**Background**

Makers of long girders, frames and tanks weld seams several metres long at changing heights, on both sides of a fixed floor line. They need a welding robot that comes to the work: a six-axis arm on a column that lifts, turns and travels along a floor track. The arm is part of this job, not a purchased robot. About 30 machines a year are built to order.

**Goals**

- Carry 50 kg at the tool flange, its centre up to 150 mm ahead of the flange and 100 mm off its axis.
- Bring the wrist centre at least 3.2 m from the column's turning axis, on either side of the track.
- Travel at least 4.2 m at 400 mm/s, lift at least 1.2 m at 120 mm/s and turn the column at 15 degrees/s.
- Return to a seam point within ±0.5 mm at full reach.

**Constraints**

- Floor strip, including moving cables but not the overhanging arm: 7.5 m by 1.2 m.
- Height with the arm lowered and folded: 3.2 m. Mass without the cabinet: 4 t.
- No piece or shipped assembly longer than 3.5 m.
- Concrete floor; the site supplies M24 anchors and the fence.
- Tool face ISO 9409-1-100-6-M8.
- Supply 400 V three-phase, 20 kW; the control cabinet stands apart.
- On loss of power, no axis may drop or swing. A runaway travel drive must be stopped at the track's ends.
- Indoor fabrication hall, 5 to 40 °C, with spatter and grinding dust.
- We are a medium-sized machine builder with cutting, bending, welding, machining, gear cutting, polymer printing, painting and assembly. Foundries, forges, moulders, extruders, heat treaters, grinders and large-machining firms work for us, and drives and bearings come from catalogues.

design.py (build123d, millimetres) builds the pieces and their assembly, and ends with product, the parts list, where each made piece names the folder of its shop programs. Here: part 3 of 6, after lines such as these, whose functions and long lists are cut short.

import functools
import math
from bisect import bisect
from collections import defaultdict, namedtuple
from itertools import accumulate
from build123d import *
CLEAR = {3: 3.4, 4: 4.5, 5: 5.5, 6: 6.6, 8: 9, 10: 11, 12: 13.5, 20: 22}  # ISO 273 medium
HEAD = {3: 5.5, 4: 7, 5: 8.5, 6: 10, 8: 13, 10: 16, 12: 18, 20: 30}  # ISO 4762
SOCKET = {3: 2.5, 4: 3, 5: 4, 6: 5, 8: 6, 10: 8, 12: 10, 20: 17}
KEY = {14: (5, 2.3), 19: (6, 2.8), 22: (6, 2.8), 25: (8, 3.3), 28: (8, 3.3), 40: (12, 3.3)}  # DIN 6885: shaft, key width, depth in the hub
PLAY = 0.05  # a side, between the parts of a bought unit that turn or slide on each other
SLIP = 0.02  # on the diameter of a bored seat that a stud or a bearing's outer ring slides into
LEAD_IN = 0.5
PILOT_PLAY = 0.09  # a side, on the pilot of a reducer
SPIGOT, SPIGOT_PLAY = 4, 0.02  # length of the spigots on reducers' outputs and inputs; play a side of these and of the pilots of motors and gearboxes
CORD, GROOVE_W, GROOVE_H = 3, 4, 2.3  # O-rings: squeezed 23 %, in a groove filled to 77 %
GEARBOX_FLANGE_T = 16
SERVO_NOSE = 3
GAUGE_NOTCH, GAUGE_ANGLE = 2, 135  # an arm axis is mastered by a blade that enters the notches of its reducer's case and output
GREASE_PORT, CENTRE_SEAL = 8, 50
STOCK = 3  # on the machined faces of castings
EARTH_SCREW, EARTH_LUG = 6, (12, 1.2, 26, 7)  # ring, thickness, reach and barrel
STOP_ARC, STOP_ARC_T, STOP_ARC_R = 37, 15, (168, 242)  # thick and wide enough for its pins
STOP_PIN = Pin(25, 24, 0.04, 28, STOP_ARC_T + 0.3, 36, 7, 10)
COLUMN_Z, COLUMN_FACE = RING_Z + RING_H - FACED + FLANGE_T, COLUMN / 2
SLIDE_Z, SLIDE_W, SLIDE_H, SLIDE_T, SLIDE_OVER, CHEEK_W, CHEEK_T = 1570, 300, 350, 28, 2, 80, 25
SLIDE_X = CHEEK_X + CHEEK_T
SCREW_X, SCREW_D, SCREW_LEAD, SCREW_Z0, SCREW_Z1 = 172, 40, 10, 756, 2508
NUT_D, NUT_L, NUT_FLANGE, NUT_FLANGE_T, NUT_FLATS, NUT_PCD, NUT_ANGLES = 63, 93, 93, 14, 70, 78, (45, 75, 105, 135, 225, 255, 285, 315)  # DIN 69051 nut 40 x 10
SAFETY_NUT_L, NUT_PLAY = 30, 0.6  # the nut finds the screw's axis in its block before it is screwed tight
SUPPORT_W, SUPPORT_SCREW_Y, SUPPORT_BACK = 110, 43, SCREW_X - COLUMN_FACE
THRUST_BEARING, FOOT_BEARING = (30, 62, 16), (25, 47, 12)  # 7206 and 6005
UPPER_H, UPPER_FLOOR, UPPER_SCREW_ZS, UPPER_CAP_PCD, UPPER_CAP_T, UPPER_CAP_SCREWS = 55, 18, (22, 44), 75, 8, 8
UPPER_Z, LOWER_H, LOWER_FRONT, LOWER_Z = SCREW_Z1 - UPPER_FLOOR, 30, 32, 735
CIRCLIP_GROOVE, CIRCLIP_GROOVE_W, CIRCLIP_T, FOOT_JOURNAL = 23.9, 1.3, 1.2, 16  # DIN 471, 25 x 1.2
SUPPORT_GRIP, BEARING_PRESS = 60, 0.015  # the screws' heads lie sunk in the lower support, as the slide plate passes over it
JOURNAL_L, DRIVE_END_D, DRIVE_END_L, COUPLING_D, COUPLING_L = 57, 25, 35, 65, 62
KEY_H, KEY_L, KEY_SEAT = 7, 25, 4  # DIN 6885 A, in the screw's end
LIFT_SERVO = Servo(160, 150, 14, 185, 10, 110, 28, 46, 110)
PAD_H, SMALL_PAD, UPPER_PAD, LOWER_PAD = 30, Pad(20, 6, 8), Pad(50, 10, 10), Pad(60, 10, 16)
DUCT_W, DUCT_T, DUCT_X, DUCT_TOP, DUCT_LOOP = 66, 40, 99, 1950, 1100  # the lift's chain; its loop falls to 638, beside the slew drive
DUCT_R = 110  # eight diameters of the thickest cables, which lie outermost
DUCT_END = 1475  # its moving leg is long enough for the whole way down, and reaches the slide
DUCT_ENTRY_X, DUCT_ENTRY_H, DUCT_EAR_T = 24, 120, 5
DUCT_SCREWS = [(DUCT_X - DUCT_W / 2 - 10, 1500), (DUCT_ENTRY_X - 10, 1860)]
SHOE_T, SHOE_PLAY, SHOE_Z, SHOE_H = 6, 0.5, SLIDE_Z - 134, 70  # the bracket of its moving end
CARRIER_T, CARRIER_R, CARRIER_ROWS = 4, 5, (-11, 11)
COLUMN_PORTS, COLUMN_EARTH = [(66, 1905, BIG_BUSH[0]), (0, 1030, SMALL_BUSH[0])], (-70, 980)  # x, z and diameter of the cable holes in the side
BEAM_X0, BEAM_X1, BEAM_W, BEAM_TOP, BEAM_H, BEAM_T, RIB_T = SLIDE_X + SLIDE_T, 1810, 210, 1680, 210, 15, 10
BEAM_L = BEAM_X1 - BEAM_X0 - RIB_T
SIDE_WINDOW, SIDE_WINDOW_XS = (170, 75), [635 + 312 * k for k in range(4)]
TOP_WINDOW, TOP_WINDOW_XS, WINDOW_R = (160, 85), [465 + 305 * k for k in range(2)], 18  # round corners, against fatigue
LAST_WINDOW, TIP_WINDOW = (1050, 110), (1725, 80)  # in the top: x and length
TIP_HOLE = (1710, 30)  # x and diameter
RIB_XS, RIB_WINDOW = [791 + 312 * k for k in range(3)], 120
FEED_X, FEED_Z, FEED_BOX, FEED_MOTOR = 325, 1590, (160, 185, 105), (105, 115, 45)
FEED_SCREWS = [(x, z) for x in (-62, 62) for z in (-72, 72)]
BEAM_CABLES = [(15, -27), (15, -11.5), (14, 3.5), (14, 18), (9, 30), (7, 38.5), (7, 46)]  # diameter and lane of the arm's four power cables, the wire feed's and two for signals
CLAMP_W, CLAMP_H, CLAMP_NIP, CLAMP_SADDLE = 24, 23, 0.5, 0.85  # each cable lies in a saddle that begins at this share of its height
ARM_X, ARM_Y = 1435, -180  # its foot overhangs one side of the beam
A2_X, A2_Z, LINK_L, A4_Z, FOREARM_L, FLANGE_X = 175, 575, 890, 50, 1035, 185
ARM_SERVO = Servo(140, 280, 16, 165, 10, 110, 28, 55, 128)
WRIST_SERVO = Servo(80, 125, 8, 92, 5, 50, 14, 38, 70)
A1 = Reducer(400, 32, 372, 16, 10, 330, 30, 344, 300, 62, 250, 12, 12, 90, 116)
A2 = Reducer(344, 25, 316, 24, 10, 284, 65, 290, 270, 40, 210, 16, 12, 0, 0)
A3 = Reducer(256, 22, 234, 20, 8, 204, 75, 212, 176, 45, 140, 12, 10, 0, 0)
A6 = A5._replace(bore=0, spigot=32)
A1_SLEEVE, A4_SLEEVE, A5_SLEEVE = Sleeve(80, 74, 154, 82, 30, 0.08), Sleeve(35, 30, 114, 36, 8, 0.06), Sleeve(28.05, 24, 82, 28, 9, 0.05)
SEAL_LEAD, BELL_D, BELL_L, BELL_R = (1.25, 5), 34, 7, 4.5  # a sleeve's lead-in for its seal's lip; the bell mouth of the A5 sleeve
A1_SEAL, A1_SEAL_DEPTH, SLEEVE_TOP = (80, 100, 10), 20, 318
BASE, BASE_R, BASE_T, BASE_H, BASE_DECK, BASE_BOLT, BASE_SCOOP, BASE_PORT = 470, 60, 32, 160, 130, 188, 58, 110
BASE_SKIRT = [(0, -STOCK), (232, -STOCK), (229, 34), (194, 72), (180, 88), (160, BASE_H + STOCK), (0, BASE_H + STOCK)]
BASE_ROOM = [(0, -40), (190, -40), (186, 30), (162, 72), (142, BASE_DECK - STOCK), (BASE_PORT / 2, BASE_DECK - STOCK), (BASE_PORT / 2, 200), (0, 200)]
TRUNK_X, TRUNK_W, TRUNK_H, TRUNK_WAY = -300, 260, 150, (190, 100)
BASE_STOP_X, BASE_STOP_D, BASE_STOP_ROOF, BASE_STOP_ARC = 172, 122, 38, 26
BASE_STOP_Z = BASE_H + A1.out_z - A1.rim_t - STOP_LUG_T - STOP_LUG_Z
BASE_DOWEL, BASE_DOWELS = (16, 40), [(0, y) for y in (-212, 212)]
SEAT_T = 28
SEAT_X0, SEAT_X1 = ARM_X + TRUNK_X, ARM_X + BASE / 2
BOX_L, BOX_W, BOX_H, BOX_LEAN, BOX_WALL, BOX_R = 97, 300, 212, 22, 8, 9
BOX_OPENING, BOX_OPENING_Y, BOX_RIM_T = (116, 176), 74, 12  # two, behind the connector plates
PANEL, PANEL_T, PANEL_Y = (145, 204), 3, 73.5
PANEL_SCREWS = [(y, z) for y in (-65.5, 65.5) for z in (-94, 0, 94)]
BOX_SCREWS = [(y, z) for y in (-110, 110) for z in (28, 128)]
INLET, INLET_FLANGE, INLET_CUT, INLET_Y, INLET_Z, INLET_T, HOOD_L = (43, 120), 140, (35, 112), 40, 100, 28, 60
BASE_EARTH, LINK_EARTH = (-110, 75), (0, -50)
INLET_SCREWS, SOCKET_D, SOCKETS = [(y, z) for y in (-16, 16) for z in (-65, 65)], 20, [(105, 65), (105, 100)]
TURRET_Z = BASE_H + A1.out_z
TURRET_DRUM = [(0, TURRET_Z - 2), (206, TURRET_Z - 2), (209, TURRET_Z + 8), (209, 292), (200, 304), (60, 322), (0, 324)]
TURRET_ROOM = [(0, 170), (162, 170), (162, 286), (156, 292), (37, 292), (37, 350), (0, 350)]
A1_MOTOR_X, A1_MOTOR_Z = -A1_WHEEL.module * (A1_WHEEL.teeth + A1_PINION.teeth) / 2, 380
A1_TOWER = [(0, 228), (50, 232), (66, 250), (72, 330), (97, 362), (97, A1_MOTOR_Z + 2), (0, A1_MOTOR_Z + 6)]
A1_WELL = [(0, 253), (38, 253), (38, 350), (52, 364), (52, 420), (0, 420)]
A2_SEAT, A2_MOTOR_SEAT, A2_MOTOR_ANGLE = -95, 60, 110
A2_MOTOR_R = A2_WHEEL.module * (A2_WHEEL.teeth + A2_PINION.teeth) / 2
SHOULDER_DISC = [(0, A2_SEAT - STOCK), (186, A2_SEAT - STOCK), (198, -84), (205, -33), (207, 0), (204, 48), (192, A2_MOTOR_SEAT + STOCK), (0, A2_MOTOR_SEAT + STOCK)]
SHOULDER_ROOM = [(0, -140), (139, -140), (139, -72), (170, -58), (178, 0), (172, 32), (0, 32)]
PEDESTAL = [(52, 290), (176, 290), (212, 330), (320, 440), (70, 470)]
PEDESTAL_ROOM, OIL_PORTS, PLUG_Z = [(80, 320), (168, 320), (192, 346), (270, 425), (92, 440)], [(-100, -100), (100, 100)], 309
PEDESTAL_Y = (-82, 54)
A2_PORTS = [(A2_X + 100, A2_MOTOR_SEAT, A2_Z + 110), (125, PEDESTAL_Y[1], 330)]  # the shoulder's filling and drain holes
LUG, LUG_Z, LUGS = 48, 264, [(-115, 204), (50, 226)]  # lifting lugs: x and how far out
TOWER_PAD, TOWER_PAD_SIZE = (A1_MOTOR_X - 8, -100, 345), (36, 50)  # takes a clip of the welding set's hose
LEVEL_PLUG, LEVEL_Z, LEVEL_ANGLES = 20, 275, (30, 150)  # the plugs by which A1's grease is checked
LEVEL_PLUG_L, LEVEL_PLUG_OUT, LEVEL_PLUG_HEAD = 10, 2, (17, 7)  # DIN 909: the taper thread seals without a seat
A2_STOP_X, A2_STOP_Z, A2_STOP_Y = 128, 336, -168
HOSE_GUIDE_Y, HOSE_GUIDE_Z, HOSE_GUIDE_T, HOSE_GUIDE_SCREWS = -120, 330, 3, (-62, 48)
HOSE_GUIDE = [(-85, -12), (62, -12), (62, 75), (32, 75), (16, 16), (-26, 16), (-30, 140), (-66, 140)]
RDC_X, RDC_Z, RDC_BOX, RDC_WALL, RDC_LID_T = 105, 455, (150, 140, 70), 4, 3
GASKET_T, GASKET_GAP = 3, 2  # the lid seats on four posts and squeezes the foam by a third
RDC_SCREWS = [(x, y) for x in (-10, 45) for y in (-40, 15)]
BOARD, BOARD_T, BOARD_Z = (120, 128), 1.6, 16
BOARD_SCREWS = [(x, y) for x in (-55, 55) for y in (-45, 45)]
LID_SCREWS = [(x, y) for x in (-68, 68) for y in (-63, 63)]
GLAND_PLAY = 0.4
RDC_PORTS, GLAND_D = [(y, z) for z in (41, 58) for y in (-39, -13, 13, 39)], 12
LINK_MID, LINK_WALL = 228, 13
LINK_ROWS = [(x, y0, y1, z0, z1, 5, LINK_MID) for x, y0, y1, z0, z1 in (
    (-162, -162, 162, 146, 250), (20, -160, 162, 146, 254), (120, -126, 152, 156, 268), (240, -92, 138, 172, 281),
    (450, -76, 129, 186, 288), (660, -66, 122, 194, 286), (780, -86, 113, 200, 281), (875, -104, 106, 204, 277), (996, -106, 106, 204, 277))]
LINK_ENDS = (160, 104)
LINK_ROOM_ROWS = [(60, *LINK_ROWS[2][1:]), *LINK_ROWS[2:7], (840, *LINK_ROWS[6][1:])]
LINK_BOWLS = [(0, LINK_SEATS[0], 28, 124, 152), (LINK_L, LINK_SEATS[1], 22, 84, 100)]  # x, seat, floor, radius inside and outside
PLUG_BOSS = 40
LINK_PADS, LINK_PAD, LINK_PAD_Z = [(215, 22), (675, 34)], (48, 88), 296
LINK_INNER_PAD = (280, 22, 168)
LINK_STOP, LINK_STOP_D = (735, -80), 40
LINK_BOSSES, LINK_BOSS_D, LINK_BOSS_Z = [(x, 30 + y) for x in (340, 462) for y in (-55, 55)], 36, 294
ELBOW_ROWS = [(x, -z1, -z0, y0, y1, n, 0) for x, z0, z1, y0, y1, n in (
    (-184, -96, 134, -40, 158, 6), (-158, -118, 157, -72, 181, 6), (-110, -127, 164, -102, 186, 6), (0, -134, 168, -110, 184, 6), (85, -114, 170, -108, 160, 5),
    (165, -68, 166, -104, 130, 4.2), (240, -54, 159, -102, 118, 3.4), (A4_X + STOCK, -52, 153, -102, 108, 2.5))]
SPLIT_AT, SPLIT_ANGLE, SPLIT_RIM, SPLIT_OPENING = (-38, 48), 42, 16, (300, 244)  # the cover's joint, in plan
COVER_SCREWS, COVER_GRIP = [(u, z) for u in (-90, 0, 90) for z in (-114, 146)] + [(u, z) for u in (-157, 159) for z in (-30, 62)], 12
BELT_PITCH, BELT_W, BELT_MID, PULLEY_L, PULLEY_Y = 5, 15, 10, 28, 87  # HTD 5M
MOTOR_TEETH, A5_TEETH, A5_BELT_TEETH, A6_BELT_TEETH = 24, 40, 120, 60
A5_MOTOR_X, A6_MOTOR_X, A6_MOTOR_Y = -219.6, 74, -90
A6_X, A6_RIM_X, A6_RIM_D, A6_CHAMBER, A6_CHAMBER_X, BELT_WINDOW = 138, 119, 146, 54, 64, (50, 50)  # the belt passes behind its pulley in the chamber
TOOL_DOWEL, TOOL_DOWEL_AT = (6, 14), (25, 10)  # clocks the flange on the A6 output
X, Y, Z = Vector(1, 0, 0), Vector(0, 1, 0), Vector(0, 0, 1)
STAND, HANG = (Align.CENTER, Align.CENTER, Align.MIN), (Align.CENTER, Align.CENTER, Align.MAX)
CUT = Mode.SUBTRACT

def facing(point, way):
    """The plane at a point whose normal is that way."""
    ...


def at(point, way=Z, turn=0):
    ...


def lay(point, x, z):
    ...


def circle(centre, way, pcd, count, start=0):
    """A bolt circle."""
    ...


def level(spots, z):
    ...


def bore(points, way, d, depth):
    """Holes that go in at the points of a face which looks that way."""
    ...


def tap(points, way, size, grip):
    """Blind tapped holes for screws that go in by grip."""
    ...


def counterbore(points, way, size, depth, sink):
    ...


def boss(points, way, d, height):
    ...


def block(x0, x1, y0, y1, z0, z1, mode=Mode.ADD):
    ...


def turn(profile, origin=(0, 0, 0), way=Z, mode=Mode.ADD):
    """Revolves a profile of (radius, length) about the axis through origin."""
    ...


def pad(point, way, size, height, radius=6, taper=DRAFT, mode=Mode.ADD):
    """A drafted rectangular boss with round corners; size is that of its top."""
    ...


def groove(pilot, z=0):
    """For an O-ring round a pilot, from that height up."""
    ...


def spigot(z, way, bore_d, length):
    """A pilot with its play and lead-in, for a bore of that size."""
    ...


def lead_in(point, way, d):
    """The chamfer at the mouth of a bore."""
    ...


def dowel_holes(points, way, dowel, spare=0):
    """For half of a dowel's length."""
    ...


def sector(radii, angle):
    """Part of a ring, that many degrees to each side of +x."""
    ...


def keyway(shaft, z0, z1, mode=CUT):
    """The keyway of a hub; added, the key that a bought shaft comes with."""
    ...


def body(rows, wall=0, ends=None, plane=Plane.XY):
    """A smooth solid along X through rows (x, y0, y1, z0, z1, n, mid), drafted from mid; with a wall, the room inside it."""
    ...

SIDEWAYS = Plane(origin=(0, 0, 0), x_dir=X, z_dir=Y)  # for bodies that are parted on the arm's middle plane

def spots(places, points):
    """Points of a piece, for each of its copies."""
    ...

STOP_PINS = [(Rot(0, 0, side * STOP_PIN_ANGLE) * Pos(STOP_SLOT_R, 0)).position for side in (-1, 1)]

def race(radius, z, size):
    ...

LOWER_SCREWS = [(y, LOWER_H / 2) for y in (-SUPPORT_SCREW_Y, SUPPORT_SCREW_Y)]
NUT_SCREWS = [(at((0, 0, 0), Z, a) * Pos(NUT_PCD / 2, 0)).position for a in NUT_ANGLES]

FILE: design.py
CAP_SPIGOT = UPPER_H - UPPER_FLOOR - 2 * THRUST_BEARING[2] + 0.2  # the cap stays 0.2 off the block, so that it clamps the bearings
BEARING_CAP = [(26.5, 0), (30.4, 0), (30.95, LEAD_IN), (30.95, CAP_SPIGOT), (42, CAP_SPIGOT), (42, CAP_SPIGOT + UPPER_CAP_T), (26.5, CAP_SPIGOT + UPPER_CAP_T)]


def make_bearing_cap():
    with BuildPart() as cap:
        turn(BEARING_CAP)
        bore(circle((0, 0, CAP_SPIGOT + UPPER_CAP_T), Z, UPPER_CAP_PCD, UPPER_CAP_SCREWS, 180 / UPPER_CAP_SCREWS), Z, CLEAR[5], UPPER_CAP_T)
    return cap.part


def make_lower_support():
    """The foot bearing slides in its bore as the screw warms."""
    with BuildPart() as piece:
        block(-SUPPORT_BACK, LOWER_FRONT, -SUPPORT_W / 2, SUPPORT_W / 2, 0, LOWER_H)
        bore([(0, 0, LOWER_H)], Z, FOOT_BEARING[1] + SLIP, LOWER_H)
        lead_in((0, 0, LOWER_H), Z, FOOT_BEARING[1] + SLIP)
        counterbore([(LOWER_FRONT, y, z) for y, z in LOWER_SCREWS], X, 10, SUPPORT_BACK + LOWER_FRONT, SUPPORT_BACK + LOWER_FRONT - SUPPORT_GRIP)
    return piece.part


KEY_Z = SCREW_Z1 - SCREW_Z0 + JOURNAL_L + DRIVE_END_L - 2 - KEY_L / 2


def make_key():
    """Along x, on z = 0."""
    with BuildPart() as key:
        with BuildSketch():
            SlotOverall(KEY_L, KEY[DRIVE_END_D][0])
        extrude(amount=KEY_H)
    return key.part


KEY_PLACE = lay((DRIVE_END_D / 2 - KEY_SEAT, 0, KEY_Z), Z, X)


def make_ball_screw():
    top, j, k = SCREW_Z1 - SCREW_Z0, (THRUST_BEARING[0] + BEARING_PRESS) / 2, (FOOT_BEARING[0] + BEARING_PRESS) / 2
    end, clip, key = top + JOURNAL_L, -FOOT_BEARING[2], KEY_PLACE * make_key()
    with BuildPart() as screw:
        turn([(0, -FOOT_JOURNAL), (k, -FOOT_JOURNAL), (k, clip - CIRCLIP_GROOVE_W), (CIRCLIP_GROOVE / 2, clip - CIRCLIP_GROOVE_W), (CIRCLIP_GROOVE / 2, clip), (k, clip), (k, 0), (SCREW_D / 2 - 4, 0), (SCREW_D / 2, 4),
              (SCREW_D / 2, top), (j, top), (j, end), (DRIVE_END_D / 2, end), (DRIVE_END_D / 2, end + DRIVE_END_L), (0, end + DRIVE_END_L)])
        add(key, mode=CUT)
    return screw.part


def make_circlip():
    inner, lug, width, gap = CIRCLIP_GROOVE / 2, 4.4, 3, 4.2
    with BuildPart() as ring:
        with BuildSketch():
            with Locations((0, 0.2 * width)):
                Circle(inner + 0.8 * width)
            Rectangle(gap + 8, inner + lug, align=(Align.CENTER, Align.MAX))
            Circle(inner + lug, mode=Mode.INTERSECT)
            Circle(inner, mode=CUT)
            Rectangle(gap, inner + 2 * lug, align=(Align.CENTER, Align.MAX), mode=CUT)
            with GridLocations(gap + 4, 0, 2, 1):
                with Locations((0, -inner - 1.8)):
                    Circle(1, mode=CUT)
        extrude(amount=CIRCLIP_T)
    return ring.part


def make_ball_nut():
    """Under its flange runs a safety nut, which takes the load if the balls are lost."""
    with BuildPart() as nut:
        with BuildSketch():
            Circle(NUT_FLANGE / 2)
            Rectangle(NUT_FLATS, NUT_FLANGE + 2, mode=Mode.INTERSECT)
        extrude(amount=-NUT_FLANGE_T)
        Cylinder(NUT_D / 2, NUT_L - NUT_FLANGE_T, align=STAND)
        Cylinder(NUT_D / 2, NUT_FLANGE_T + SAFETY_NUT_L, align=HANG)
        Cylinder(SCREW_D / 2, 3 * NUT_L, mode=CUT)
        bore(NUT_SCREWS, Z, CLEAR[8], NUT_FLANGE_T)
    return nut.part


def make_coupling():
    """Both hubs are keyed, and their jaws still drive if the spider fails."""
    r, half = COUPLING_D / 2, COUPLING_L / 2
    with BuildPart() as coupling:
        turn([(DRIVE_END_D / 2, 0), (r, 0), (r, 20), (r - 5, 22), (r - 5, COUPLING_L - 22), (r, COUPLING_L - 20), (r, COUPLING_L), (LIFT_SERVO.shaft / 2, COUPLING_L), (LIFT_SERVO.shaft / 2, half), (DRIVE_END_D / 2, half)])
        keyway(LIFT_SERVO.shaft, half, COUPLING_L)
        keyway(DRIVE_END_D, 0, half)
    return coupling.part


def make_lift_chain():
    """A closed energy chain, about the foot of its fixed leg on the column's side; the cables enter by a box at the top of that leg."""

    def outline(thick, x, cut):
        with BuildSketch(Plane.YZ.offset(x)) as sketch:
            with Locations((DUCT_T / 2 + DUCT_R, 0)):
                Circle(DUCT_R + thick / 2)
                Circle(DUCT_R - thick / 2, mode=CUT)
                Rectangle(4 * DUCT_R, 2 * DUCT_R, align=(Align.CENTER, Align.MIN), mode=CUT)
            for y, top in ((DUCT_T / 2, DUCT_TOP - 3 * cut), (DUCT_T / 2 + 2 * DUCT_R, DUCT_END + cut)):
                with Locations((y, 0)):
                    Rectangle(thick, top - DUCT_LOOP, align=(Align.CENTER, Align.MIN))
        return sketch.sketch

    ears, top, (port_x, port_z, port_d) = [(x - DUCT_X, DUCT_EAR_T, z - DUCT_LOOP) for x, z in DUCT_SCREWS], DUCT_TOP - DUCT_LOOP, COLUMN_PORTS[0]
    with BuildPart() as chain:
        extrude(outline(DUCT_T, 0, 0), DUCT_W / 2, both=True)
        block(DUCT_ENTRY_X - DUCT_X, 0, 0, DUCT_T, top - DUCT_ENTRY_H, top)
        block(DUCT_ENTRY_X - DUCT_X + 3, 0, 3, DUCT_T - 3, top - DUCT_ENTRY_H + 3, top - 3, CUT)
        extrude(outline(DUCT_T - 6, 0, 1), DUCT_W / 2 - 3, both=True, mode=CUT)
        for x, y, z in ears:
            block(x - 10, x + 10, 0, y, z - 12, z + 12)
        bore(ears, Y, CLEAR[6], DUCT_EAR_T)
        bore([(port_x - DUCT_X, 3, port_z - DUCT_LOOP)], Y, port_d + 6, 3)
    return chain.part


SHOE_X, SHOE_Y = DUCT_X + DUCT_W / 2 + SHOE_PLAY + SHOE_T, COLUMN_FACE + DUCT_T / 2 + 2 * DUCT_R
SHOE_SCREWS = [(0, 0, z) for z in CARRIER_ROWS]
CARRIER_X, CARRIER_Y = SLIDE_X + SLIDE_T - SHOE_X, SHOE_Y + DUCT_T / 2 - SLIDE_W / 2


def make_chain_shoe():
    """The end bracket of the lift chain's moving leg; its face x = 0 is screwed to the carrier."""
    width, back = DUCT_W + 2 * (SHOE_PLAY + SHOE_T), DUCT_T / 2 + SHOE_PLAY
    with BuildPart() as shoe:
        block(-width, 0, -DUCT_T / 2, back + SHOE_T, -SHOE_H / 2, SHOE_H / 2)
        block(SHOE_T - width, -SHOE_T, -DUCT_T, back, -SHOE_H, SHOE_H, CUT)
        bore(SHOE_SCREWS, X, 6, SHOE_T)
    return shoe.part


def make_chain_carrier():
    """An angle: the leg y = 0 lies on the slide plate's edge, and the leg x = 0 carries the end of the lift chain."""
    with BuildPart() as carrier:
        with BuildSketch():
            with Locations((CARRIER_X, CARRIER_Y)):
                RectangleRounded(2 * CARRIER_X, 2 * CARRIER_Y, CARRIER_R + CARRIER_T)
                RectangleRounded(2 * (CARRIER_X - CARRIER_T), 2 * (CARRIER_Y - CARRIER_T), CARRIER_R, mode=CUT)
            Rectangle(2 * CARRIER_X, 2 * CARRIER_Y, mode=Mode.INTERSECT)
        extrude(amount=SHOE_H / 2, both=True)
        bore([(CARRIER_X - SLIDE_T / 2, CARRIER_T, z) for z in CARRIER_ROWS], Y, CLEAR[8], CARRIER_T)
        bore([(CARRIER_T, SHOE_Y - SLIDE_W / 2, z) for z in CARRIER_ROWS], X, CLEAR[6], CARRIER_T)
    return carrier.part


# ================================================================ cantilever; x counts from its root
def make_beam_side():
    """Notched for the arm's seat; tapped for the wire feed on one side of the beam, and the cable clamp on the other."""
    with BuildPart() as side:
        with BuildSketch():
            Rectangle(BEAM_L, BEAM_H, align=(Align.MIN, Align.CENTER))
            with Locations(*[(x - BEAM_X0, 0) for x in SIDE_WINDOW_XS]):
                RectangleRounded(*SIDE_WINDOW, WINDOW_R, mode=CUT)
            with Locations(((SEAT_X0 + SEAT_X1) / 2 - BEAM_X0, BEAM_H / 2)):
                Rectangle(SEAT_X1 - SEAT_X0, 2 * SEAT_T, mode=CUT)
            with Locations((TIP_HOLE[0] - BEAM_X0, -15)):
                Circle(TIP_HOLE[1] / 2, mode=CUT)
        extrude(amount=BEAM_T)
        bore([(FEED_X + x - BEAM_X0, FEED_Z + z - BEAM_TOP + BEAM_H / 2, BEAM_T) for x, z in FEED_SCREWS], Z, 8, BEAM_T)
    return side.part


def beam_flange(x0, x1, openings):
    """Top or bottom, from x0 to x1; openings are the x and length of its windows."""
    with BuildPart() as plate:
        with BuildSketch():
            Rectangle(x1 - x0, BEAM_W - 2 * BEAM_T, align=(Align.MIN, Align.CENTER))
            for x, length in openings:
                with Locations((x - x0, 0)):
                    RectangleRounded(length, TOP_WINDOW[1], WINDOW_R, mode=CUT)
        extrude(amount=BEAM_T)
    return plate.part


def make_beam_top():
    return beam_flange(BEAM_X0, SEAT_X0, [*((x, TOP_WINDOW[0]) for x in TOP_WINDOW_XS), LAST_WINDOW])


def make_beam_tip_top():
    return beam_flange(SEAT_X1, BEAM_X1 - RIB_T, [TIP_WINDOW])


def make_beam_bottom():
    return beam_flange(BEAM_X0, BEAM_X1 - RIB_T, [(x, TOP_WINDOW[0]) for x in (TOP_WINDOW_XS[0], *SIDE_WINDOW_XS[1:])])


def make_beam_rib():
    with BuildPart() as rib:
        with BuildSketch() as outline:
            Rectangle(BEAM_W - 2 * BEAM_T, BEAM_H - SEAT_T - BEAM_T)
            chamfer(outline.vertices(), 10)
            RectangleRounded(RIB_WINDOW, RIB_WINDOW - 20, 25, mode=CUT)
        extrude(amount=RIB_T)
    return rib.part


def make_beam_end():
    with BuildPart() as plate:
        Box(BEAM_W, BEAM_H, RIB_T, align=STAND)
    return plate.part


CLAMP_SCREWS = FEED_SCREWS[2:]


def make_cable_clamp():
    """Presses the cables against the beam's side, z = 0; about the wire feed's centre, y down."""
    x, middle = CLAMP_SCREWS[0][0], FEED_Z - BEAM_TOP + BEAM_H / 2
    with BuildPart() as clamp:
        with BuildSketch():
            with Locations((x, 0)):
                RectangleRounded(CLAMP_W, 2 * CLAMP_SCREWS[1][1] + CLAMP_W, 4)
        extrude(amount=CLAMP_H)
        with BuildSketch(Plane.YZ):
            for d, lane in BEAM_CABLES:
                with Locations((middle + lane, -CLAMP_NIP)):
                    SlotOverall(2 * d, d, rotation=90)
                    Rectangle(d + 1, 2 * CLAMP_SADDLE * d)
        extrude(amount=2 * x, mode=CUT)
        bore(level(CLAMP_SCREWS, CLAMP_H), Z, CLEAR[8], CLAMP_H)
    return clamp.part


BASE_BOLTS = [(x, y) for x in (-BASE_BOLT, BASE_BOLT) for y in (-BASE_BOLT, BASE_BOLT)]


def make_arm_seat():
    """Let into the beam, about the arm's first axis; it carries the part of the foot that overhangs the beam, and closes the foot's cable room."""
    near, far = -BASE / 2, BEAM_W / 2 - ARM_Y
    with BuildPart() as seat:
        with BuildSketch() as outline:
            Polygon((TRUNK_X, far), (TRUNK_X, -TRUNK_W / 2), (near, -TRUNK_W / 2), (near, near), (-near, near), (-near, far), align=None)
            fillet(outline.vertices().group_by(Axis.Y)[0], BASE_R)
        extrude(amount=SEAT_T)
        bore(level(BASE_BOLTS, SEAT_T), Z, 20, SEAT_T)
        bore(level(BASE_DOWELS, SEAT_T), Z, BASE_DOWEL[0], SEAT_T)
    return seat.part


FEED_WORM_Z = 38


def make_feed_gearbox():
    """Worm gearbox, its back on the beam's side at z = 0; x runs along the beam, y up. Feed rolls, wire and torch come with the welding set."""
    w, h, t = FEED_BOX
    with BuildPart() as gearbox:
        with BuildSketch():
            RectangleRounded(w, h, 10)
        extrude(amount=t - 12)
        with Locations((0, -FEED_WORM_Z / 2, t - 12)):
            Cylinder(56, 8, align=STAND)
            Cylinder(34, 12, align=STAND)
            with PolarLocations(45, 8):
                Box(20, 6, 11, align=STAND)
        for y in range(44, 84, 8):
            block(-48, 48, y, y + 4, t - 12, t - 4)
        for z in range(12, t - 20, 12):
            block(-w / 2 + 12, w / 2 - 12, h / 2, h / 2 + 4, z, z + 4)
        bore([(0, -FEED_WORM_Z / 2, t)], Z, 25, 60)
        counterbore(level(FEED_SCREWS, t - 12), Z, 8, t - 12, t - 12 - 30)
        block(w / 2, w / 2 + 14, FEED_WORM_Z - 52, FEED_WORM_Z + 52, 2, t + 1)
        frame, length, cap = FEED_MOTOR  # the servo comes mounted on it
        for size, x0, run in ((frame - 5, w / 2 + 14, length), (frame - 38, w / 2 + 14 + length, cap)):
            with BuildSketch(facing((x0, FEED_WORM_Z, 54), X)) as outline:
                Rectangle(size, size)
                chamfer(outline.vertices(), size / 10)
            extrude(amount=run)
        block(w / 2 + 40, w / 2 + 85, FEED_WORM_Z - 80, FEED_WORM_Z - 45, 34, 74)
    return gearbox.part


# ================================================================ motors, gearing and bearings, as bought
def rotor_profile(servo, play):
    """Shaft, magnet pack, brake disc and resolver rotor."""
    r, pack, length = servo.shaft / 2 + play, servo.frame * 0.29 + 10 * play, servo.length
    steps = [(0.1, 0.62, pack), (0.7, 0.74, pack * 0.9), (0.86, 0.92, r + 6)]
    turns = [p for a, b, big in steps for p in ((r, a * length - play), (big, a * length - play), (big, b * length + play), (r, b * length + play))]
    return [(0, -servo.shaft_length), (r, -servo.shaft_length), *turns, (0, turns[-1][1])]


def servo_plug(servo, way=0):
    """Where a cable meets the motor: 0 power and brake, 1 resolver or encoder."""
    return Vector(servo.frame / 2 + (22 if servo.frame > 90 else 0), (way - 0.5) * servo.frame * 0.24, servo.length * (0.78 if servo.frame > 90 else 0.6))

def make_servo_housing(servo, ribbed=False, sealed=False):
    """The flange seats on z = 0."""
    f, length = servo.frame, servo.length
    corner = (f / math.sqrt(2) - servo.pcd / 2 + HEAD[servo.screw] / 2 + 1) * math.sqrt(2)
    with BuildPart() as housing:
        with BuildSketch() as outline:
            Rectangle(f, f)
            chamfer(outline.vertices(), f / 20)
        extrude(amount=servo.flange)
        for size, z0, z1 in ((f - 4, servo.flange, 0.88 * length), (f, servo.flange, 0.5 * length), (f, 0.5 * length + 3, 0.88 * length)):
            with BuildSketch(Plane.XY.offset(z0)) as outline:
                Rectangle(size, size)
                chamfer(outline.vertices(), corner)
            extrude(amount=z1 - z0)
        spigot(0, -Z, servo.pilot, SERVO_NOSE)
        turn([(0, 0), (servo.pilot / 2, 0), (servo.pilot / 2, 0.88 * length), (servo.cap / 2, 0.88 * length), (servo.cap / 2, length - 4), (servo.cap / 2 - 4, length), (0, length)])
        if ribbed:
            with BuildSketch(Plane.XY.offset(servo.flange + 8)):
                with PolarLocations(f / 2, 4):
                    with GridLocations(0, f / 9, 1, 4):
                        Rectangle(12, f / 16)
            extrude(amount=0.72 * length, mode=CUT)
            block(f / 2 - 6, f / 2 + 12, -0.25 * f, 0.25 * f, 0.78 * length - 0.12 * f, 0.78 * length + 0.12 * f)  # terminal box
            bore([(0, 0, length)], Z, 0.55 * servo.cap, 1.5)
        if sealed:
            groove(servo.pilot)
        if f > 90:
            boss([servo_plug(servo, k) for k in (0, 1)], -X, f * 0.2, 24)
        turn(rotor_profile(servo, PLAY), mode=CUT)
        bore(circle((0, 0, servo.flange), Z, servo.pcd, 4, 45), Z, CLEAR[servo.screw], servo.flange)
    return housing.part


def make_servo_rotor(servo):
    with BuildPart() as rotor:
        turn(rotor_profile(servo, 0))
        keyway(servo.shaft, 2 - servo.shaft_length, -min(20, servo.shaft_length / 3), Mode.ADD)
    return rotor.part


def planetary_output(box, play):
    r, big, end = box.shaft / 2 + play, box.body * 0.36 + play, box.length - box.motor.shaft_length - 20 - PLAY
    return [(0, -box.shaft_length), (r, -box.shaft_length), (r, 20 - play), (big, 20 - play), (big, end + play), (0, end + play)]


def sleeve(shaft, z0, z1, play):
    """An input sleeve with the collar of its bearing."""
    r = shaft / 2 + 8 + play
    return [(0, z0 - play), (r, z0 - play), (r, z0 + 4 - play), (r + 5, z0 + 4 - play), (r + 5, z0 + 12 + play), (r, z0 + 12 + play), (r, z1), (0, z1)]


def square_flange(size, z0, height):
    with BuildSketch(Plane.XY.offset(z0)) as outline:
        Rectangle(size, size)
        chamfer(outline.vertices(), size / 14)
    extrude(outline.sketch, height)


def motor_adapter(box, size):
    """Tops a gearbox's body with the motor's seat and the plugged hole of its input's clamp, and clears its inside."""
    motor, top = box.motor, box.length
    height = motor.frame * 0.38
    square_flange(size, top - height, height)
    bore([(-size / 2, 0, top - height / 2)], -X, height * 0.4, 4)
    turn(planetary_output(box, PLAY), mode=CUT)
    turn(sleeve(motor.shaft, top - motor.shaft_length - 20, top, PLAY), mode=CUT)
    bore([(0, 0, top)], Z, motor.pilot, 5)
    tap(circle((0, 0, top), Z, motor.pcd, 4, 45), Z, motor.screw, 20)


def make_planetary_housing(box):
    r, top = box.body / 2, box.length
    with BuildPart() as housing:
        square_flange(box.flange, 0, GEARBOX_FLANGE_T)
        spigot(0, -Z, box.pilot, box.nose)
        turn([(0, 0), (r, 0), (r, 60), (r - 3, 60), (r - 3, 66), (r, 66), (r, top - 1), (0, top - 1)])
        motor_adapter(box, box.motor.frame + 8)
        bore(circle((0, 0, 0), -Z, box.pcd, 4, 45), -Z, box.screw, GEARBOX_FLANGE_T)
    return housing.part


def make_planetary_output(box):
    with BuildPart() as output:
        turn(planetary_output(box, 0))
        keyway(box.shaft, 2 - box.shaft_length, 46 - box.shaft_length, Mode.ADD)
    return output.part


def make_input_sleeve(motor, z0, seat):
    """The first gear of a reducer, from z0 to just under the motor's flange at seat; the keyed motor shaft slides in."""
    with BuildPart() as gear:
        turn(sleeve(motor.shaft, z0, seat - 8, 0))
        bore([(0, 0, seat)], Z, motor.shaft, motor.shaft_length + 2)
        keyway(motor.shaft, seat - motor.shaft_length - 2, seat)
    return gear.part


def reducer_output(unit, play):
    """The output flange with its main bearing, from the middle of the case outward."""
    r, z0 = unit.out / 2 + play, -0.35 * unit.back_t
    return [(0, z0 - play), (r, z0 - play), *race(r, unit.rim_t * 0.6, 5), (r, unit.out_z), (0, unit.out_z)]


def make_reducer_case(unit, room, taps=None, pilot=0, sealed=None):
    """The rim seats on z = 0 and the output looks along +z; room is the profile of the input's bore, taps are the points and size of screws in its back, and sealed is the pilot and height of an O-ring's groove."""
    front, back = unit.out_z - 6, unit.back / 2 - PILOT_PLAY
    with BuildPart() as case:
        turn([(0, -unit.back_t), (back - 1, -unit.back_t), (back, 1 - unit.back_t), (back, 0), (unit.rim / 2, 0), (unit.rim / 2, unit.rim_t - 1), (unit.rim / 2 - 1, unit.rim_t),
              (unit.front / 2, unit.rim_t), (unit.front / 2, front - 2), (unit.front / 2 - 2, front), (0, front)])
        turn(reducer_output(unit, PLAY), mode=CUT)
        turn(room, way=-Z, mode=CUT)
        with Locations(at((0, 0, front), Z, GAUGE_ANGLE)):
            Box(unit.front / 2, GAUGE_NOTCH, GAUGE_NOTCH, align=(Align.MIN, Align.CENTER, Align.MAX), mode=CUT)
        if unit.rim_t > 1.5 * GREASE_PORT:  # the plug of its grease port
            bore([(0, unit.rim / 2, unit.rim_t / 2)], Y, GREASE_PORT, 2)
        bore(circle((0, 0, unit.rim_t), Z, unit.pcd, unit.screws, 180 / unit.screws), Z, CLEAR[unit.screw], unit.rim_t)
        if taps:
            tap(taps[0], -Z, taps[1], 2 * taps[1])
        if sealed:
            groove(*sealed)
        if pilot:
            bore([(0, 0, -unit.back_t)], -Z, pilot, 4)
    return case.part


def make_reducer_output(unit, seal=None, dowel=False):
    """Its link is centred by the spigot or, without one, by the flange's rim; seal is the diameter and depth of a shaft seal's seat."""
    with BuildPart() as output:
        turn(reducer_output(unit, 0))
        with Locations(at((0, 0, unit.out_z - 1), Z, GAUGE_ANGLE) * Pos(unit.out / 2, 0)):
            Box(2 * GAUGE_NOTCH, GAUGE_NOTCH, 5, align=HANG, mode=CUT)
        if unit.spigot:
            spigot(unit.out_z, Z, unit.spigot, SPIGOT)
        else:  # grease is pressed in through the link's plug and this passage
            Cylinder(GREASE_PORT / 2, 400, mode=CUT)
            groove(CENTRE_SEAL, unit.out_z - GROOVE_H)
        if dowel:
            dowel_holes([(*TOOL_DOWEL_AT, unit.out_z)], Z, TOOL_DOWEL)
        if seal:
            bore([(0, 0, unit.out_z + SPIGOT)], Z, seal[0], seal[1] + SPIGOT)
        if unit.bore:
            Cylinder(unit.bore / 2, 400, mode=CUT)
        tap(circle((0, 0, unit.out_z), Z, unit.out_pcd, unit.out_screws), Z, unit.out_screw, 2 * unit.out_screw)
    return output.part


def gear_start(unit):
    """How far behind the seat the input begins."""
    return 0.35 * unit.back_t + PLAY


def hub_profile(d, z0, z1, play):
    r = d / 2 + play
    return [(0, z0 - play), (r + 4, z0 - play), (r + 4, z0 + 4 + play), (r, z0 + 4 + play), (r, z1), (0, z1)]


def make_centre_input(unit, end):
    """The centre input of a reducer, with a spigot and tapped holes for its gear."""
    with BuildPart() as shaft:
        turn(hub_profile(end.d, gear_start(unit), end.end, 0))
        spigot(end.end, Z, end.spigot, SPIGOT)
        if end.bore:
            Cylinder(end.bore / 2, 400, mode=CUT)
        tap(circle((0, 0, end.end), Z, end.pcd, 6), Z, end.screw, 2 * end.screw)
    return shaft.part


WAVE_HUB, WAVE_STUB = 30, A6_X - A6_MOTOR_X - WRIST_SERVO.shaft_length + PULLEY_L


def make_wave_generator():
    """With a keyed shaft for a pulley."""
    with BuildPart() as generator:
        turn(hub_profile(WAVE_HUB, gear_start(A6), A6.back_t + 1, 0))
        boss([(0, 0, A6.back_t)], Z, WRIST_SERVO.shaft, WAVE_STUB - A6.back_t)
        keyway(WRIST_SERVO.shaft, WAVE_STUB - 24, WAVE_STUB - 2, Mode.ADD)
    return generator.part


def make_bearing(size, outer):
    d, big, width = size
    split = (d + (big - d) * 0.32) / 2
    with BuildPart() as ring:
        if outer:
            turn([(split + PLAY, 0.3), *race(split + PLAY, width / 2, 1.5), (split + PLAY, width - 0.3), (big / 2 - 3.2, width - 0.3), (big / 2 - 3.2, width), (big / 2, width), (big / 2, 0), (big / 2 - 3.2, 0), (big / 2 - 3.2, 0.3)])
        else:
            turn([(d / 2, 0), (split, 0), *race(split, width / 2, 1.5), (split, width), (d / 2, width)])
    return ring.part


def make_pulley(teeth, flange=None):
    """HTD 5M, with a keyed hub, or with a bolt circle round a wide bore."""
    r, inner, top = teeth * BELT_PITCH / (2 * math.pi) - 0.572, (flange.spigot if flange else WRIST_SERVO.shaft) / 2, 2 * BELT_MID
    with BuildPart() as pulley:
        turn([(inner, 0), (r + 2.5, 0), (r + 2.5, 1.5), (r - 3, 1.5), (r - 3, top - 1.5), (r + 2.5, top - 1.5), (r + 2.5, top), (inner, top)])
        if flange:
            counterbore(circle((0, 0, top), Z, flange.pcd, 6), Z, flange.screw, top, 5)
        else:
            turn([(inner, top), (13.5, top), (13.5, PULLEY_L), (inner, PULLEY_L)])
            keyway(WRIST_SERVO.shaft, 0, PULLEY_L)
            bore([(0, 13.5, PULLEY_L - 4)], Y, 4, 13.5)
        with BuildSketch(Plane.XY.offset(1.5)):
            Circle(r)
            Circle(r - 3, mode=CUT)
            with PolarLocations(r - 0.6, teeth):
                Circle(1.6, mode=CUT)
        extrude(amount=top - 3)
    return pulley.part


def make_belt(teeth, distance):
    r1, r2 = (n * BELT_PITCH / (2 * math.pi) for n in (MOTOR_TEETH, teeth))
    lean = math.asin((r2 - r1) / distance)
    with BuildPart() as belt:
        for grow, mode in ((1.168, Mode.ADD), (-0.572, CUT)):
            ends = [(x - (r + grow) * math.sin(lean), (r + grow) * math.cos(lean)) for x, r in ((-distance, r1), (0, r2))]
            with BuildSketch():
                with BuildLine():
                    Line(*ends)
                    ThreePointArc(ends[1], (r2 + grow, 0), (ends[1][0], -ends[1][1]))
                    Line(*[(x, -y) for x, y in ends[::-1]])
                    ThreePointArc((ends[0][0], -ends[0][1]), (-distance - r1 - grow, 0), ends[0])
                make_face()
            extrude(amount=BELT_W / 2, both=True, mode=mode)
    return belt.part


@functools.cache
def make_screw(size, length, head=True):
    """ISO 4762; without a head, ISO 4026."""
    c, top = min(0.12 * size, 0.6), size if head else 0
    with BuildPart() as screw:
        crown = [(HEAD[size] / 2, 0), (HEAD[size] / 2, 0.9 * size), (HEAD[size] / 2 - 0.1 * size, size)] if head else []
        turn([(0, -length), (size / 2 - c, -length), (size / 2, c - length), (size / 2, 0), *crown, (0, top)])
        with BuildSketch(Plane.XY.offset(top)):
            RegularPolygon((SOCKET[size] if head else size / 2) / 2, 6, major_radius=False)
        extrude(amount=-0.55 * size if head else -length / 3, mode=CUT)
    return screw.part


def o_ring_bore(pilot):
    return pilot + CORD + GROOVE_W


def make_o_ring(pilot):
    with BuildPart() as ring:
        Torus((o_ring_bore(pilot) + CORD) / 2, CORD / 2)
    return ring.part


def make_shaft_seal(size):
    """Its back is on z = 0, and its lip points to the grease."""
    r, big, t = size[0] / 2, size[1] / 2, size[2]
    with BuildPart() as seal:
        turn([(big, 0), (big, t), (big - 2, t), (big - 2, 2), (r + 3, 2), (r + 2, t - 2), (r + 0.5, t - 2), (r - 0.3, 0.6 * t), (r + 1.5, 0)])
    return seal.part


def make_tapping_screw():
    with BuildPart() as screw:
        turn([(0, -9.5), (0.6, -9.5), (1.45, -8), (1.45, 0), (2.8, 0), (2.8, 1.4), (1.8, 2.2), (0, 2.2)])
        for w, h in ((3, 0.7), (0.7, 3)):
            block(-w / 2, w / 2, -h / 2, h / 2, 1, 2.2, CUT)
    return screw.part


def make_gland_nut(thread, flats, height):
    with BuildPart() as nut:
        with BuildSketch():
            RegularPolygon(flats / 2, 6, major_radius=False)
            Circle(thread / 2, mode=CUT)
        extrude(amount=height)
    return nut.part


def make_barrel(thread, length, collar, height, way=0):
    """A gland or socket: its thread goes in along -z, up to a hexagon on z = 0."""
    with BuildPart() as barrel:
        Cylinder(thread / 2, length, align=HANG)
        with BuildSketch():
            RegularPolygon(collar / 2, 6, major_radius=False)
        extrude(amount=4)
        Cylinder(collar / 2 - 1, height, align=STAND)
        if way:
            Cylinder(way / 2, 200, mode=CUT)
    return barrel.part


# ================================================================ arm castings: outer form, cores, machined piece
def form_base():
    with BuildPart() as form:
        turn(BASE_SKIRT)
        with Locations(*level(BASE_BOLTS, BASE_T + STOCK)):
            Cone(BASE_SCOOP, BASE_SCOOP + 20, 120, align=STAND, mode=CUT)
        pad((0, 0, BASE_T + STOCK), Z, (BASE - 3, BASE - 3), BASE_T + 2 * STOCK, BASE_R)
        pad((TRUNK_X / 2 - 40, 0, TRUNK_H), Z, (-TRUNK_X - 75, TRUNK_W - 7), TRUNK_H + STOCK, 8, 1.1)
        turn([(0, -STOCK), (BASE_STOP_D / 2, -STOCK), (BASE_STOP_D / 2 - 4, BASE_STOP_Z + STOCK), (0, BASE_STOP_Z + STOCK)], (BASE_STOP_X, 0, 0))
    return form.part


def core_base():
    with BuildPart() as core:
        turn(BASE_ROOM)
        turn([(0, -40), (42, -40), (38, BASE_STOP_Z - BASE_STOP_ROOF), (0, BASE_STOP_Z - BASE_STOP_ROOF)], (BASE_STOP_X - 6, 0, 0))
        pad((TRUNK_X / 2 - 80, 0, (TRUNK_H + TRUNK_WAY[1]) / 2), Z, (-TRUNK_X - 60, TRUNK_WAY[0]), TRUNK_WAY[1], 12)
    return core.part


def stop_seat():
    """What is milled off the boss for the stop's rail."""
    with BuildSketch() as seat:
        add(sector((STOP_ARC_R[0] - 2, STOP_ARC_R[1] + 10), BASE_STOP_ARC))
        fillet(seat.vertices(), 12)
    return Pos(0, 0, BASE_STOP_Z) * seat.sketch


def make_arm_base():
    with BuildPart() as base:
        add(form_base())
        add(core_base(), mode=CUT)
        block(-400, 400, -400, 400, -10, 0, CUT)
        block(-400, 400, -400, 400, BASE_H, BASE_H + 10, CUT)
        block(-400, TRUNK_X, -400, 400, 0, BASE_H, CUT)
        bore(level(BASE_BOLTS, BASE_T + STOCK), Z, 40, STOCK)
        bore(level(BASE_BOLTS, BASE_T), Z, CLEAR[20], BASE_T)
        counterbore(circle((0, 0, BASE_DECK - 10), -Z, A1.out_pcd, A1.out_screws), -Z, A1.out_screw, BASE_H, 10)
        bore([(0, 0, BASE_H)], Z, A1.spigot, SPIGOT + 2)
        tap([(TRUNK_X, y, z) for y, z in (*BOX_SCREWS, BASE_EARTH)], -X, 6, 11)
        extrude(stop_seat(), BASE_H - BASE_STOP_Z, dir=Z, mode=CUT)
        bore([pin + Z * BASE_STOP_Z for pin in STOP_PINS], Z, STOP_PIN.shank, STOP_PIN.length + 3)
        dowel_holes(level(BASE_DOWELS, 0), -Z, BASE_DOWEL, 2)
    return base.part


BOX_FACE = Plane(origin=(-BOX_L, 0, 0), x_dir=Y, z_dir=(-BOX_H, 0, BOX_LEAN))  # the sloping rear face; its y runs down


def on_box(y, z, out=0):
    """A point on the outer face of the connector plates."""
    return BOX_FACE.from_local_coords((y, -z, PANEL_T + out))


PANEL_PLACES = [BOX_FACE.location * Pos(side * PANEL_Y, -BOX_H / 2) for side in (1, -1)]


def box_skin(wall, stock=0):
    """Drafted toward the rear; with a wall, the room inside."""
    front, back = (-wall if wall else stock), -BOX_L - 2 * STOCK
    less = (front - back) * math.tan(math.radians(1.2))
    with BuildSketch(facing((front, 0, BOX_H / 2 + 0.5), X)) as big:
        RectangleRounded(BOX_W - 2 * wall, BOX_H - 1 - 2 * wall, BOX_R)
    with BuildSketch(facing((back, 0, BOX_H / 2 + 0.5), X)) as small:
        RectangleRounded(BOX_W - 2 * (wall + less), BOX_H - 1 - 2 * (wall + less), BOX_R - less)
    with BuildPart() as skin:
        loft([big.sketch.face(), small.sketch.face()], ruled=True)
        with Locations(BOX_FACE.offset(-BOX_RIM_T if wall else stock)):
            Box(900, 900, 200, align=STAND, mode=CUT)
        if wall:
            fillet([edge for end in (0, -1) for edge in skin.faces().sort_by(Axis.X)[end].edges()], 3)
    return skin.part


def form_connector_box():
    return box_skin(0, STOCK)


def core_connector_box():
    with BuildPart() as core:
        add(box_skin(BOX_WALL))
        with BuildSketch(facing((-BOX_L / 2, 0, BOX_H / 2), X)):
            with GridLocations(2 * BOX_OPENING_Y, 0, 2, 1):
                RectangleRounded(*BOX_OPENING, 10)
        extrude(amount=-BOX_L)
        with BuildSketch(Plane.YZ.offset(-2 * BOX_WALL)):  # way to the trunk and its earth lug
            with Locations((0, TRUNK_H / 2)):
                RectangleRounded(TRUNK_WAY[0], TRUNK_WAY[1] - 10, 8)
            with Locations(BASE_EARTH):
                RectangleRounded(44, 24, 8)
        extrude(amount=2 * BOX_WALL + 40)
    return core.part


def make_connector_box():
    """Closes the base's cable trunk, which ends at x = 0. It and its two plates are bedded in liquid gasket, and its screws are driven before the plates go on."""
    with BuildPart() as box:
        add(form_connector_box())
        add(core_connector_box(), mode=CUT)
        block(0, 10, -BOX_W, BOX_W, -10, BOX_H + 10, CUT)
        with Locations(BOX_FACE):
            Box(900, 900, 10, align=STAND, mode=CUT)
        bore([(-BOX_WALL, y, z) for y, z in BOX_SCREWS], -X, CLEAR[6], BOX_WALL)
        tap(spots(PANEL_PLACES, PANEL_SCREWS), BOX_FACE.z_dir, 4, 7)
    return box.part


def make_connector_plate(inlets):
    """One takes the inlet and the signal sockets; the other is a blank for the welding set's connections."""
    on_plate = lambda y, z: (y - PANEL_Y, BOX_H / 2 - z)
    with BuildPart() as plate:
        with BuildSketch():
            RectangleRounded(*PANEL, 6)
            with Locations(*PANEL_SCREWS):
                Circle(CLEAR[4] / 2, mode=CUT)
            if inlets:
                with Locations(on_plate(INLET_Y, INLET_Z)):
                    RectangleRounded(*INLET_CUT, 2, mode=CUT)
                    with Locations(*INLET_SCREWS):
                        Circle(CLEAR[4] / 2, mode=CUT)
                with Locations(*[on_plate(*socket) for socket in SOCKETS]):
                    Circle((SOCKET_D + GLAND_PLAY) / 2, mode=CUT)
        extrude(amount=PANEL_T)
    return plate.part


def make_inlet():
    """Heavy-duty rectangular connector, size 24 B: the bulkhead half."""
    with BuildPart() as inlet:
        with BuildSketch():
            RectangleRounded(INLET[0], INLET_FLANGE, 5)
        extrude(amount=4)
        with BuildSketch():
            RectangleRounded(*INLET, 5)
        extrude(amount=INLET_T)
        Box(INLET_CUT[0] - 2, INLET_CUT[1] - 2, 20, align=HANG)
        with Locations((0, 0, INLET_T)):
            Box(INLET[0] - 10, INLET[1] - 10, 10, align=HANG, mode=CUT)
        bore(level(INLET_SCREWS, 4), Z, CLEAR[4], 4)
    return inlet.part


def make_hood():
    with BuildPart() as hood:
        pad((0, 0, HOOD_L), Z, (INLET[0] - 4, INLET[1] - 24), HOOD_L, 5, 2)
        with BuildSketch():
            RectangleRounded(*INLET, 5)
        extrude(amount=22)
        Box(INLET[0] - 10, INLET[1] - 10, 10, align=HANG)
        boss([(0, 0, HOOD_L)], Z, INLET[0] - 1, 22)
    return hood.part


A2_MOTOR = Vector(A2_X, A2_MOTOR_SEAT, A2_Z) + (X * A2_MOTOR_R).rotate(Axis.Y, -A2_MOTOR_ANGLE)
RDC_PLACE = at((RDC_X, A2_MOTOR_SEAT, RDC_Z), Y)
LEVEL_SEATS = [Rot(0, 0, angle) * at((TURRET_DRUM[2][0], 0, LEVEL_Z), X) for angle in LEVEL_ANGLES]


def form_turret():
    with BuildPart() as form:
        turn(TURRET_DRUM)
        turn(A1_TOWER, (A1_MOTOR_X, 0, 0))
        turn(SHOULDER_DISC, (A2_X, 0, A2_Z), Y)
        with BuildSketch(Plane.XZ) as pedestal:
            Polygon(*PEDESTAL, align=None)
            fillet(pedestal.vertices(), 20)
        for y in PEDESTAL_Y:
            extrude(pedestal.sketch, -y, taper=4)
        for side in (-1, 1):
            for x, y in LUGS:
                pad((x, side * y, LUG_Z), side * Y, (LUG, LUG), 70)
        pad((A2_STOP_X, A2_STOP_Y, A2_STOP_Z - 14), -Y, (46, 76), -A2_STOP_Y - 2, 6, 1.2)
        pad(TOWER_PAD, -Y, TOWER_PAD_SIZE, 50)
        for x in HOSE_GUIDE_SCREWS:
            pad((x, HOSE_GUIDE_Y, HOSE_GUIDE_Z - 10), -Y, (22, 44), -HOSE_GUIDE_Y, 5, 1.2)
    return form.part


def core_turret():
    with BuildPart() as core:
        turn(TURRET_ROOM)
        turn(A1_WELL, (A1_MOTOR_X, 0, 0))
        turn(SHOULDER_ROOM, (A2_X, 0, A2_Z), Y)
        with BuildSketch(Plane.XZ.offset(-32)) as room:
            Polygon(*PEDESTAL_ROOM, align=None)
            fillet(room.vertices(), 12)
        extrude(amount=90)
        boss([A2_MOTOR - 40 * Y], Y, ARM_SERVO.pilot - 2 * STOCK, 80)
    return core.part


def make_turret():
    shoulder, tower = Vector(A2_X, A2_SEAT, A2_Z), (A1_MOTOR_X, 0, A1_MOTOR_Z)
    with BuildPart() as turret:
        add(form_turret())
        add(core_turret(), mode=CUT)
        block(-400, 400, -400, 400, TURRET_Z - 20, TURRET_Z, CUT)
        bore([(0, 0, TURRET_Z)], -Z, A1.back, A1.back_t + 2)
        bore([(0, 0, TURRET_Z)], -Z, A1_SLEEVE.seat, SLEEVE_TOP - TURRET_Z)
        tap(circle((0, 0, TURRET_Z), -Z, A1.pcd, A1.screws, 180 / A1.screws), -Z, A1.screw, 18)
        bore([(A1_MOTOR_X, 0, A1_MOTOR_Z + 10)], Z, 200, 10)
        bore([tower], Z, ARM_SERVO.pilot, 8)
        tap(circle(tower, Z, ARM_SERVO.pcd, 4, 45), Z, ARM_SERVO.screw, 14)
        bore([shoulder - 5 * Y], -Y, 388, 5)
        bore([shoulder], -Y, A2.back, 30)
        tap(circle(shoulder, -Y, A2.pcd, A2.screws, 180 / A2.screws), -Y, A2.screw, 15)
        bore([(A2_X, A2_MOTOR_SEAT + 5, A2_Z)], Y, 400, 5)
        bore([A2_MOTOR], Y, ARM_SERVO.pilot, 30)
        tap(circle(A2_MOTOR, Y, ARM_SERVO.pcd, 4, 45), Y, ARM_SERVO.screw, 14)
        tap(spots([RDC_PLACE], RDC_SCREWS), Y, 5, 8)
        for side in (-1, 1):
            tap([(x, side * y, LUG_Z) for x, y in LUGS], side * Y, 12, 14)
        tap([(x, HOSE_GUIDE_Y, HOSE_GUIDE_Z) for x in HOSE_GUIDE_SCREWS], -Y, 6, 9)
        tap([(A2_STOP_X, A2_STOP_Y, A2_STOP_Z)], -Y, *SMALL_PAD[1:])
        bore(level(OIL_PORTS, PLUG_Z + 10), Z, 8, 40)
        bore(A2_PORTS, Y, 8, 40)
        tap([TOWER_PAD], -Y, 8, 10)
        for seat in map(Plane, LEVEL_SEATS):
            bore([seat.origin], seat.z_dir, LEVEL_PLUG, 52)
    return turret.part


def make_level_plug():
    with BuildPart() as plug:
        with BuildSketch(Plane.XY.offset(LEVEL_PLUG_OUT)):
            RegularPolygon(LEVEL_PLUG_HEAD[0] / 2, 6, major_radius=False)
        extrude(amount=LEVEL_PLUG_HEAD[1])
        with Locations((0, 0, LEVEL_PLUG_OUT)):
            Cylinder(LEVEL_PLUG / 2, LEVEL_PLUG_L, align=HANG)
    return plug.part


def sleeve_end(size):
    """The end that is pressed in, from its lead-in to its shoulder."""
    r = (size.seat + size.press) / 2
    return [(r - LEAD_IN, size.length), (r, size.length - 2 * LEAD_IN), (r, size.length - size.seat_length)]


def make_cable_sleeve(size, nose=None):
    """Keeps the harness off the fast input of a hollow reducer; its end at +z is pressed in, up to a shoulder. nose is the lead-in of its free end."""
    r = size.d / 2
    with BuildPart() as tube:
        turn([(size.bore / 2, 0), (size.bore / 2, size.length), *sleeve_end(size), (r, size.length - size.seat_length), *([(r, nose[1]), (r - nose[0], 0)] if nose else [(r, 0)])])
    return tube.part


def make_a5_sleeve():
    """The A6 cables bend over its bell mouth, which stands proud of the pulley."""
    size = A5_SLEEVE
    with BuildPart() as tube:
        turn([(size.bore / 2, 0), (size.bore / 2, size.length), *sleeve_end(size)[:2], (size.d / 2, BELL_L), (BELL_D / 2, BELL_L), (BELL_D / 2, 0)])
        fillet(tube.edges().filter_by(GeomType.CIRCLE).group_by(Axis.Z)[0].sort_by(SortBy.RADIUS)[0], BELL_R)
    return tube.part


def make_hose_guide():
    with BuildPart() as guide:
        with BuildSketch() as outline:
            Polygon(*HOSE_GUIDE, align=None)
            fillet(outline.vertices(), 5)
            with Locations(*[(x, 0) for x in HOSE_GUIDE_SCREWS]):
                Circle(CLEAR[6] / 2, mode=CUT)
        extrude(amount=HOSE_GUIDE_T)
    return guide.part


def make_converter_box():
    """Holds the resolver converter; its floor is on z = 0 and its glands look along -x."""
    w, h, t = RDC_BOX
    with BuildPart() as box:
        with BuildSketch():
            RectangleRounded(w, h, 7)
        extrude(amount=t - GASKET_GAP)
        with BuildSketch(Plane.XY.offset(RDC_WALL)):
            RectangleRounded(w - 2 * RDC_WALL, h - 2 * RDC_WALL, 3)
        extrude(amount=t, mode=CUT)
        boss(level(LID_SCREWS, 0), Z, 10, t)
        boss(level(BOARD_SCREWS, 0), Z, 7.5, BOARD_Z)
        bore(level(LID_SCREWS, t) + level(BOARD_SCREWS, BOARD_Z), Z, 2.3, 10)
        bore(level(RDC_SCREWS, RDC_WALL), Z, CLEAR[5], RDC_WALL)
        bore([(-w / 2, y, z) for y, z in RDC_PORTS], -X, GLAND_D + GLAND_PLAY, RDC_WALL)
    return box.part


def make_lid_gasket():
    w, h, t = RDC_BOX
    with BuildPart() as gasket:
        with BuildSketch():
            RectangleRounded(w, h, 7)
            RectangleRounded(w - 2 * RDC_WALL, h - 2 * RDC_WALL, 3, mode=CUT)
            with Locations(*LID_SCREWS):
                Circle(5, mode=CUT)
        extrude(amount=GASKET_T)
    return gasket.part


def make_converter_lid():
    with BuildPart() as lid:
        with BuildSketch():
            RectangleRounded(*RDC_BOX[:2], 7)
            with Locations(*LID_SCREWS):
                Circle(CLEAR[3] / 2, mode=CUT)
        extrude(amount=RDC_LID_T)
    return lid.part


def make_converter_board():
    with BuildPart() as board:
        with BuildSketch():
            Rectangle(*BOARD)
            with Locations(*BOARD_SCREWS):
                Circle(1.6, mode=CUT)
        extrude(amount=BOARD_T)
    return board.part


def form_link_arm():
    with BuildPart() as form:
        add(body(LINK_ROWS, ends=LINK_ENDS))
        for x, seat, floor, inner, outer in LINK_BOWLS:
            turn([(0, seat + 5), (PLUG_BOSS / 2 - 4, seat + 5), (PLUG_BOSS / 2, seat - STOCK), (outer - 8, seat - STOCK), (outer - 1, seat + 10), (outer + 1, LINK_MID - 6), (0, LINK_MID - 6)], (x, 0, 0))
        for x, y in LINK_PADS:
            pad((x, y, LINK_PAD_Z), Z, LINK_PAD, 34, 14, 6)
        pad((sum(x for x, y in LINK_PADS) / 2, 29, LINK_PAD_Z - 5), Z, (LINK_PADS[1][0] - LINK_PADS[0][0], 36), 22, 8, 12)
        pad(LINK_INNER_PAD, -Z, LINK_PAD, 20, 14, 6)
        with Locations(*level(LINK_BOSSES, LINK_BOSS_Z)):
            Cone(LINK_BOSS_D / 2 + 3, LINK_BOSS_D / 2, 30, align=HANG)
        turn([(0, -24), (LINK_STOP_D / 2 - 3, -24), (LINK_STOP_D / 2, 0.5), (LINK_STOP_D / 2 - 3, 12), (0, 12)], (*LINK_STOP, LINK_MID))
    return form.part


def core_link_arm():
    """The room's floor rises to that of the elbow's bowl, which carries the reducer's screws all round."""
    with BuildPart() as core:
        add(body(LINK_ROOM_ROWS, LINK_WALL))
        x, seat, floor, inner, outer = LINK_BOWLS[1]
        turn([(0, seat), (outer, seat), (inner, seat + floor + STOCK), (0, seat + floor + STOCK)], (x, 0, 0), mode=CUT)
        for x, seat, floor, inner, outer in LINK_BOWLS:
            turn([(0, seat + floor + STOCK), (inner - 4, seat + floor + STOCK), (inner, seat + floor + 7), (inner + 5, 320), (0, 320)], (x, 0, 0))
    return core.part


LINK_EARTH_AT = (*LINK_EARTH, LINK_BOWLS[0][1] + LINK_BOWLS[0][2])


def make_link_arm():
    """Each seat is sunk in its boss, whose lip centres the reducer's flange."""
    with BuildPart() as link:
        add(form_link_arm())
        add(core_link_arm(), mode=CUT)
        for (x, seat, floor, inner, outer), unit in zip(LINK_BOWLS, (A2, A3)):
            bore([(x, 0, seat)], Z, unit.out + 2 * PILOT_PLAY, 5)
            turn([(PLUG_BOSS / 2, seat + floor), (inner - 4, seat + floor), (inner - 4, seat + floor + 5), (PLUG_BOSS / 2, seat + floor + 5)], (x, 0, 0), mode=CUT)
            bore([(x, 0, seat)], -Z, 8, floor + STOCK)
            bore(circle((x, 0, seat + floor), Z, unit.out_pcd, unit.out_screws), Z, CLEAR[unit.out_screw], floor)
        tap([(x, y + s, LINK_PAD_Z) for x, y in LINK_PADS for s in (-18, 18)] + level(LINK_BOSSES, LINK_BOSS_Z), Z, 8, 4)
        tap([LINK_EARTH_AT], Z, EARTH_SCREW, 11)
        tap([Vector(LINK_INNER_PAD) + Y * s for s in (-18, 18)], -Z, 8, 4)
    return link.part


SPLIT_WAY = Vector(-math.sin(math.radians(SPLIT_ANGLE)), math.cos(math.radians(SPLIT_ANGLE)), 0)
SPLIT = facing((*SPLIT_AT, 0), SPLIT_WAY)  # x along the joint, y up, z toward the cover
SPLIT_MID = (COVER_SCREWS[0][1] + COVER_SCREWS[1][1]) / 2


def beyond_split(offset, mode):
    with Locations(SPLIT.offset(offset)):
        Box(900, 600, 400, align=STAND, mode=mode)


def split_opening():
    with BuildSketch(SPLIT) as opening:
        with Locations((0, SPLIT_MID)):
            RectangleRounded(*SPLIT_OPENING, 60)
    return opening.sketch


@functools.cache
def elbow_skin(wall=0):
    return body(ELBOW_ROWS, wall, plane=SIDEWAYS)
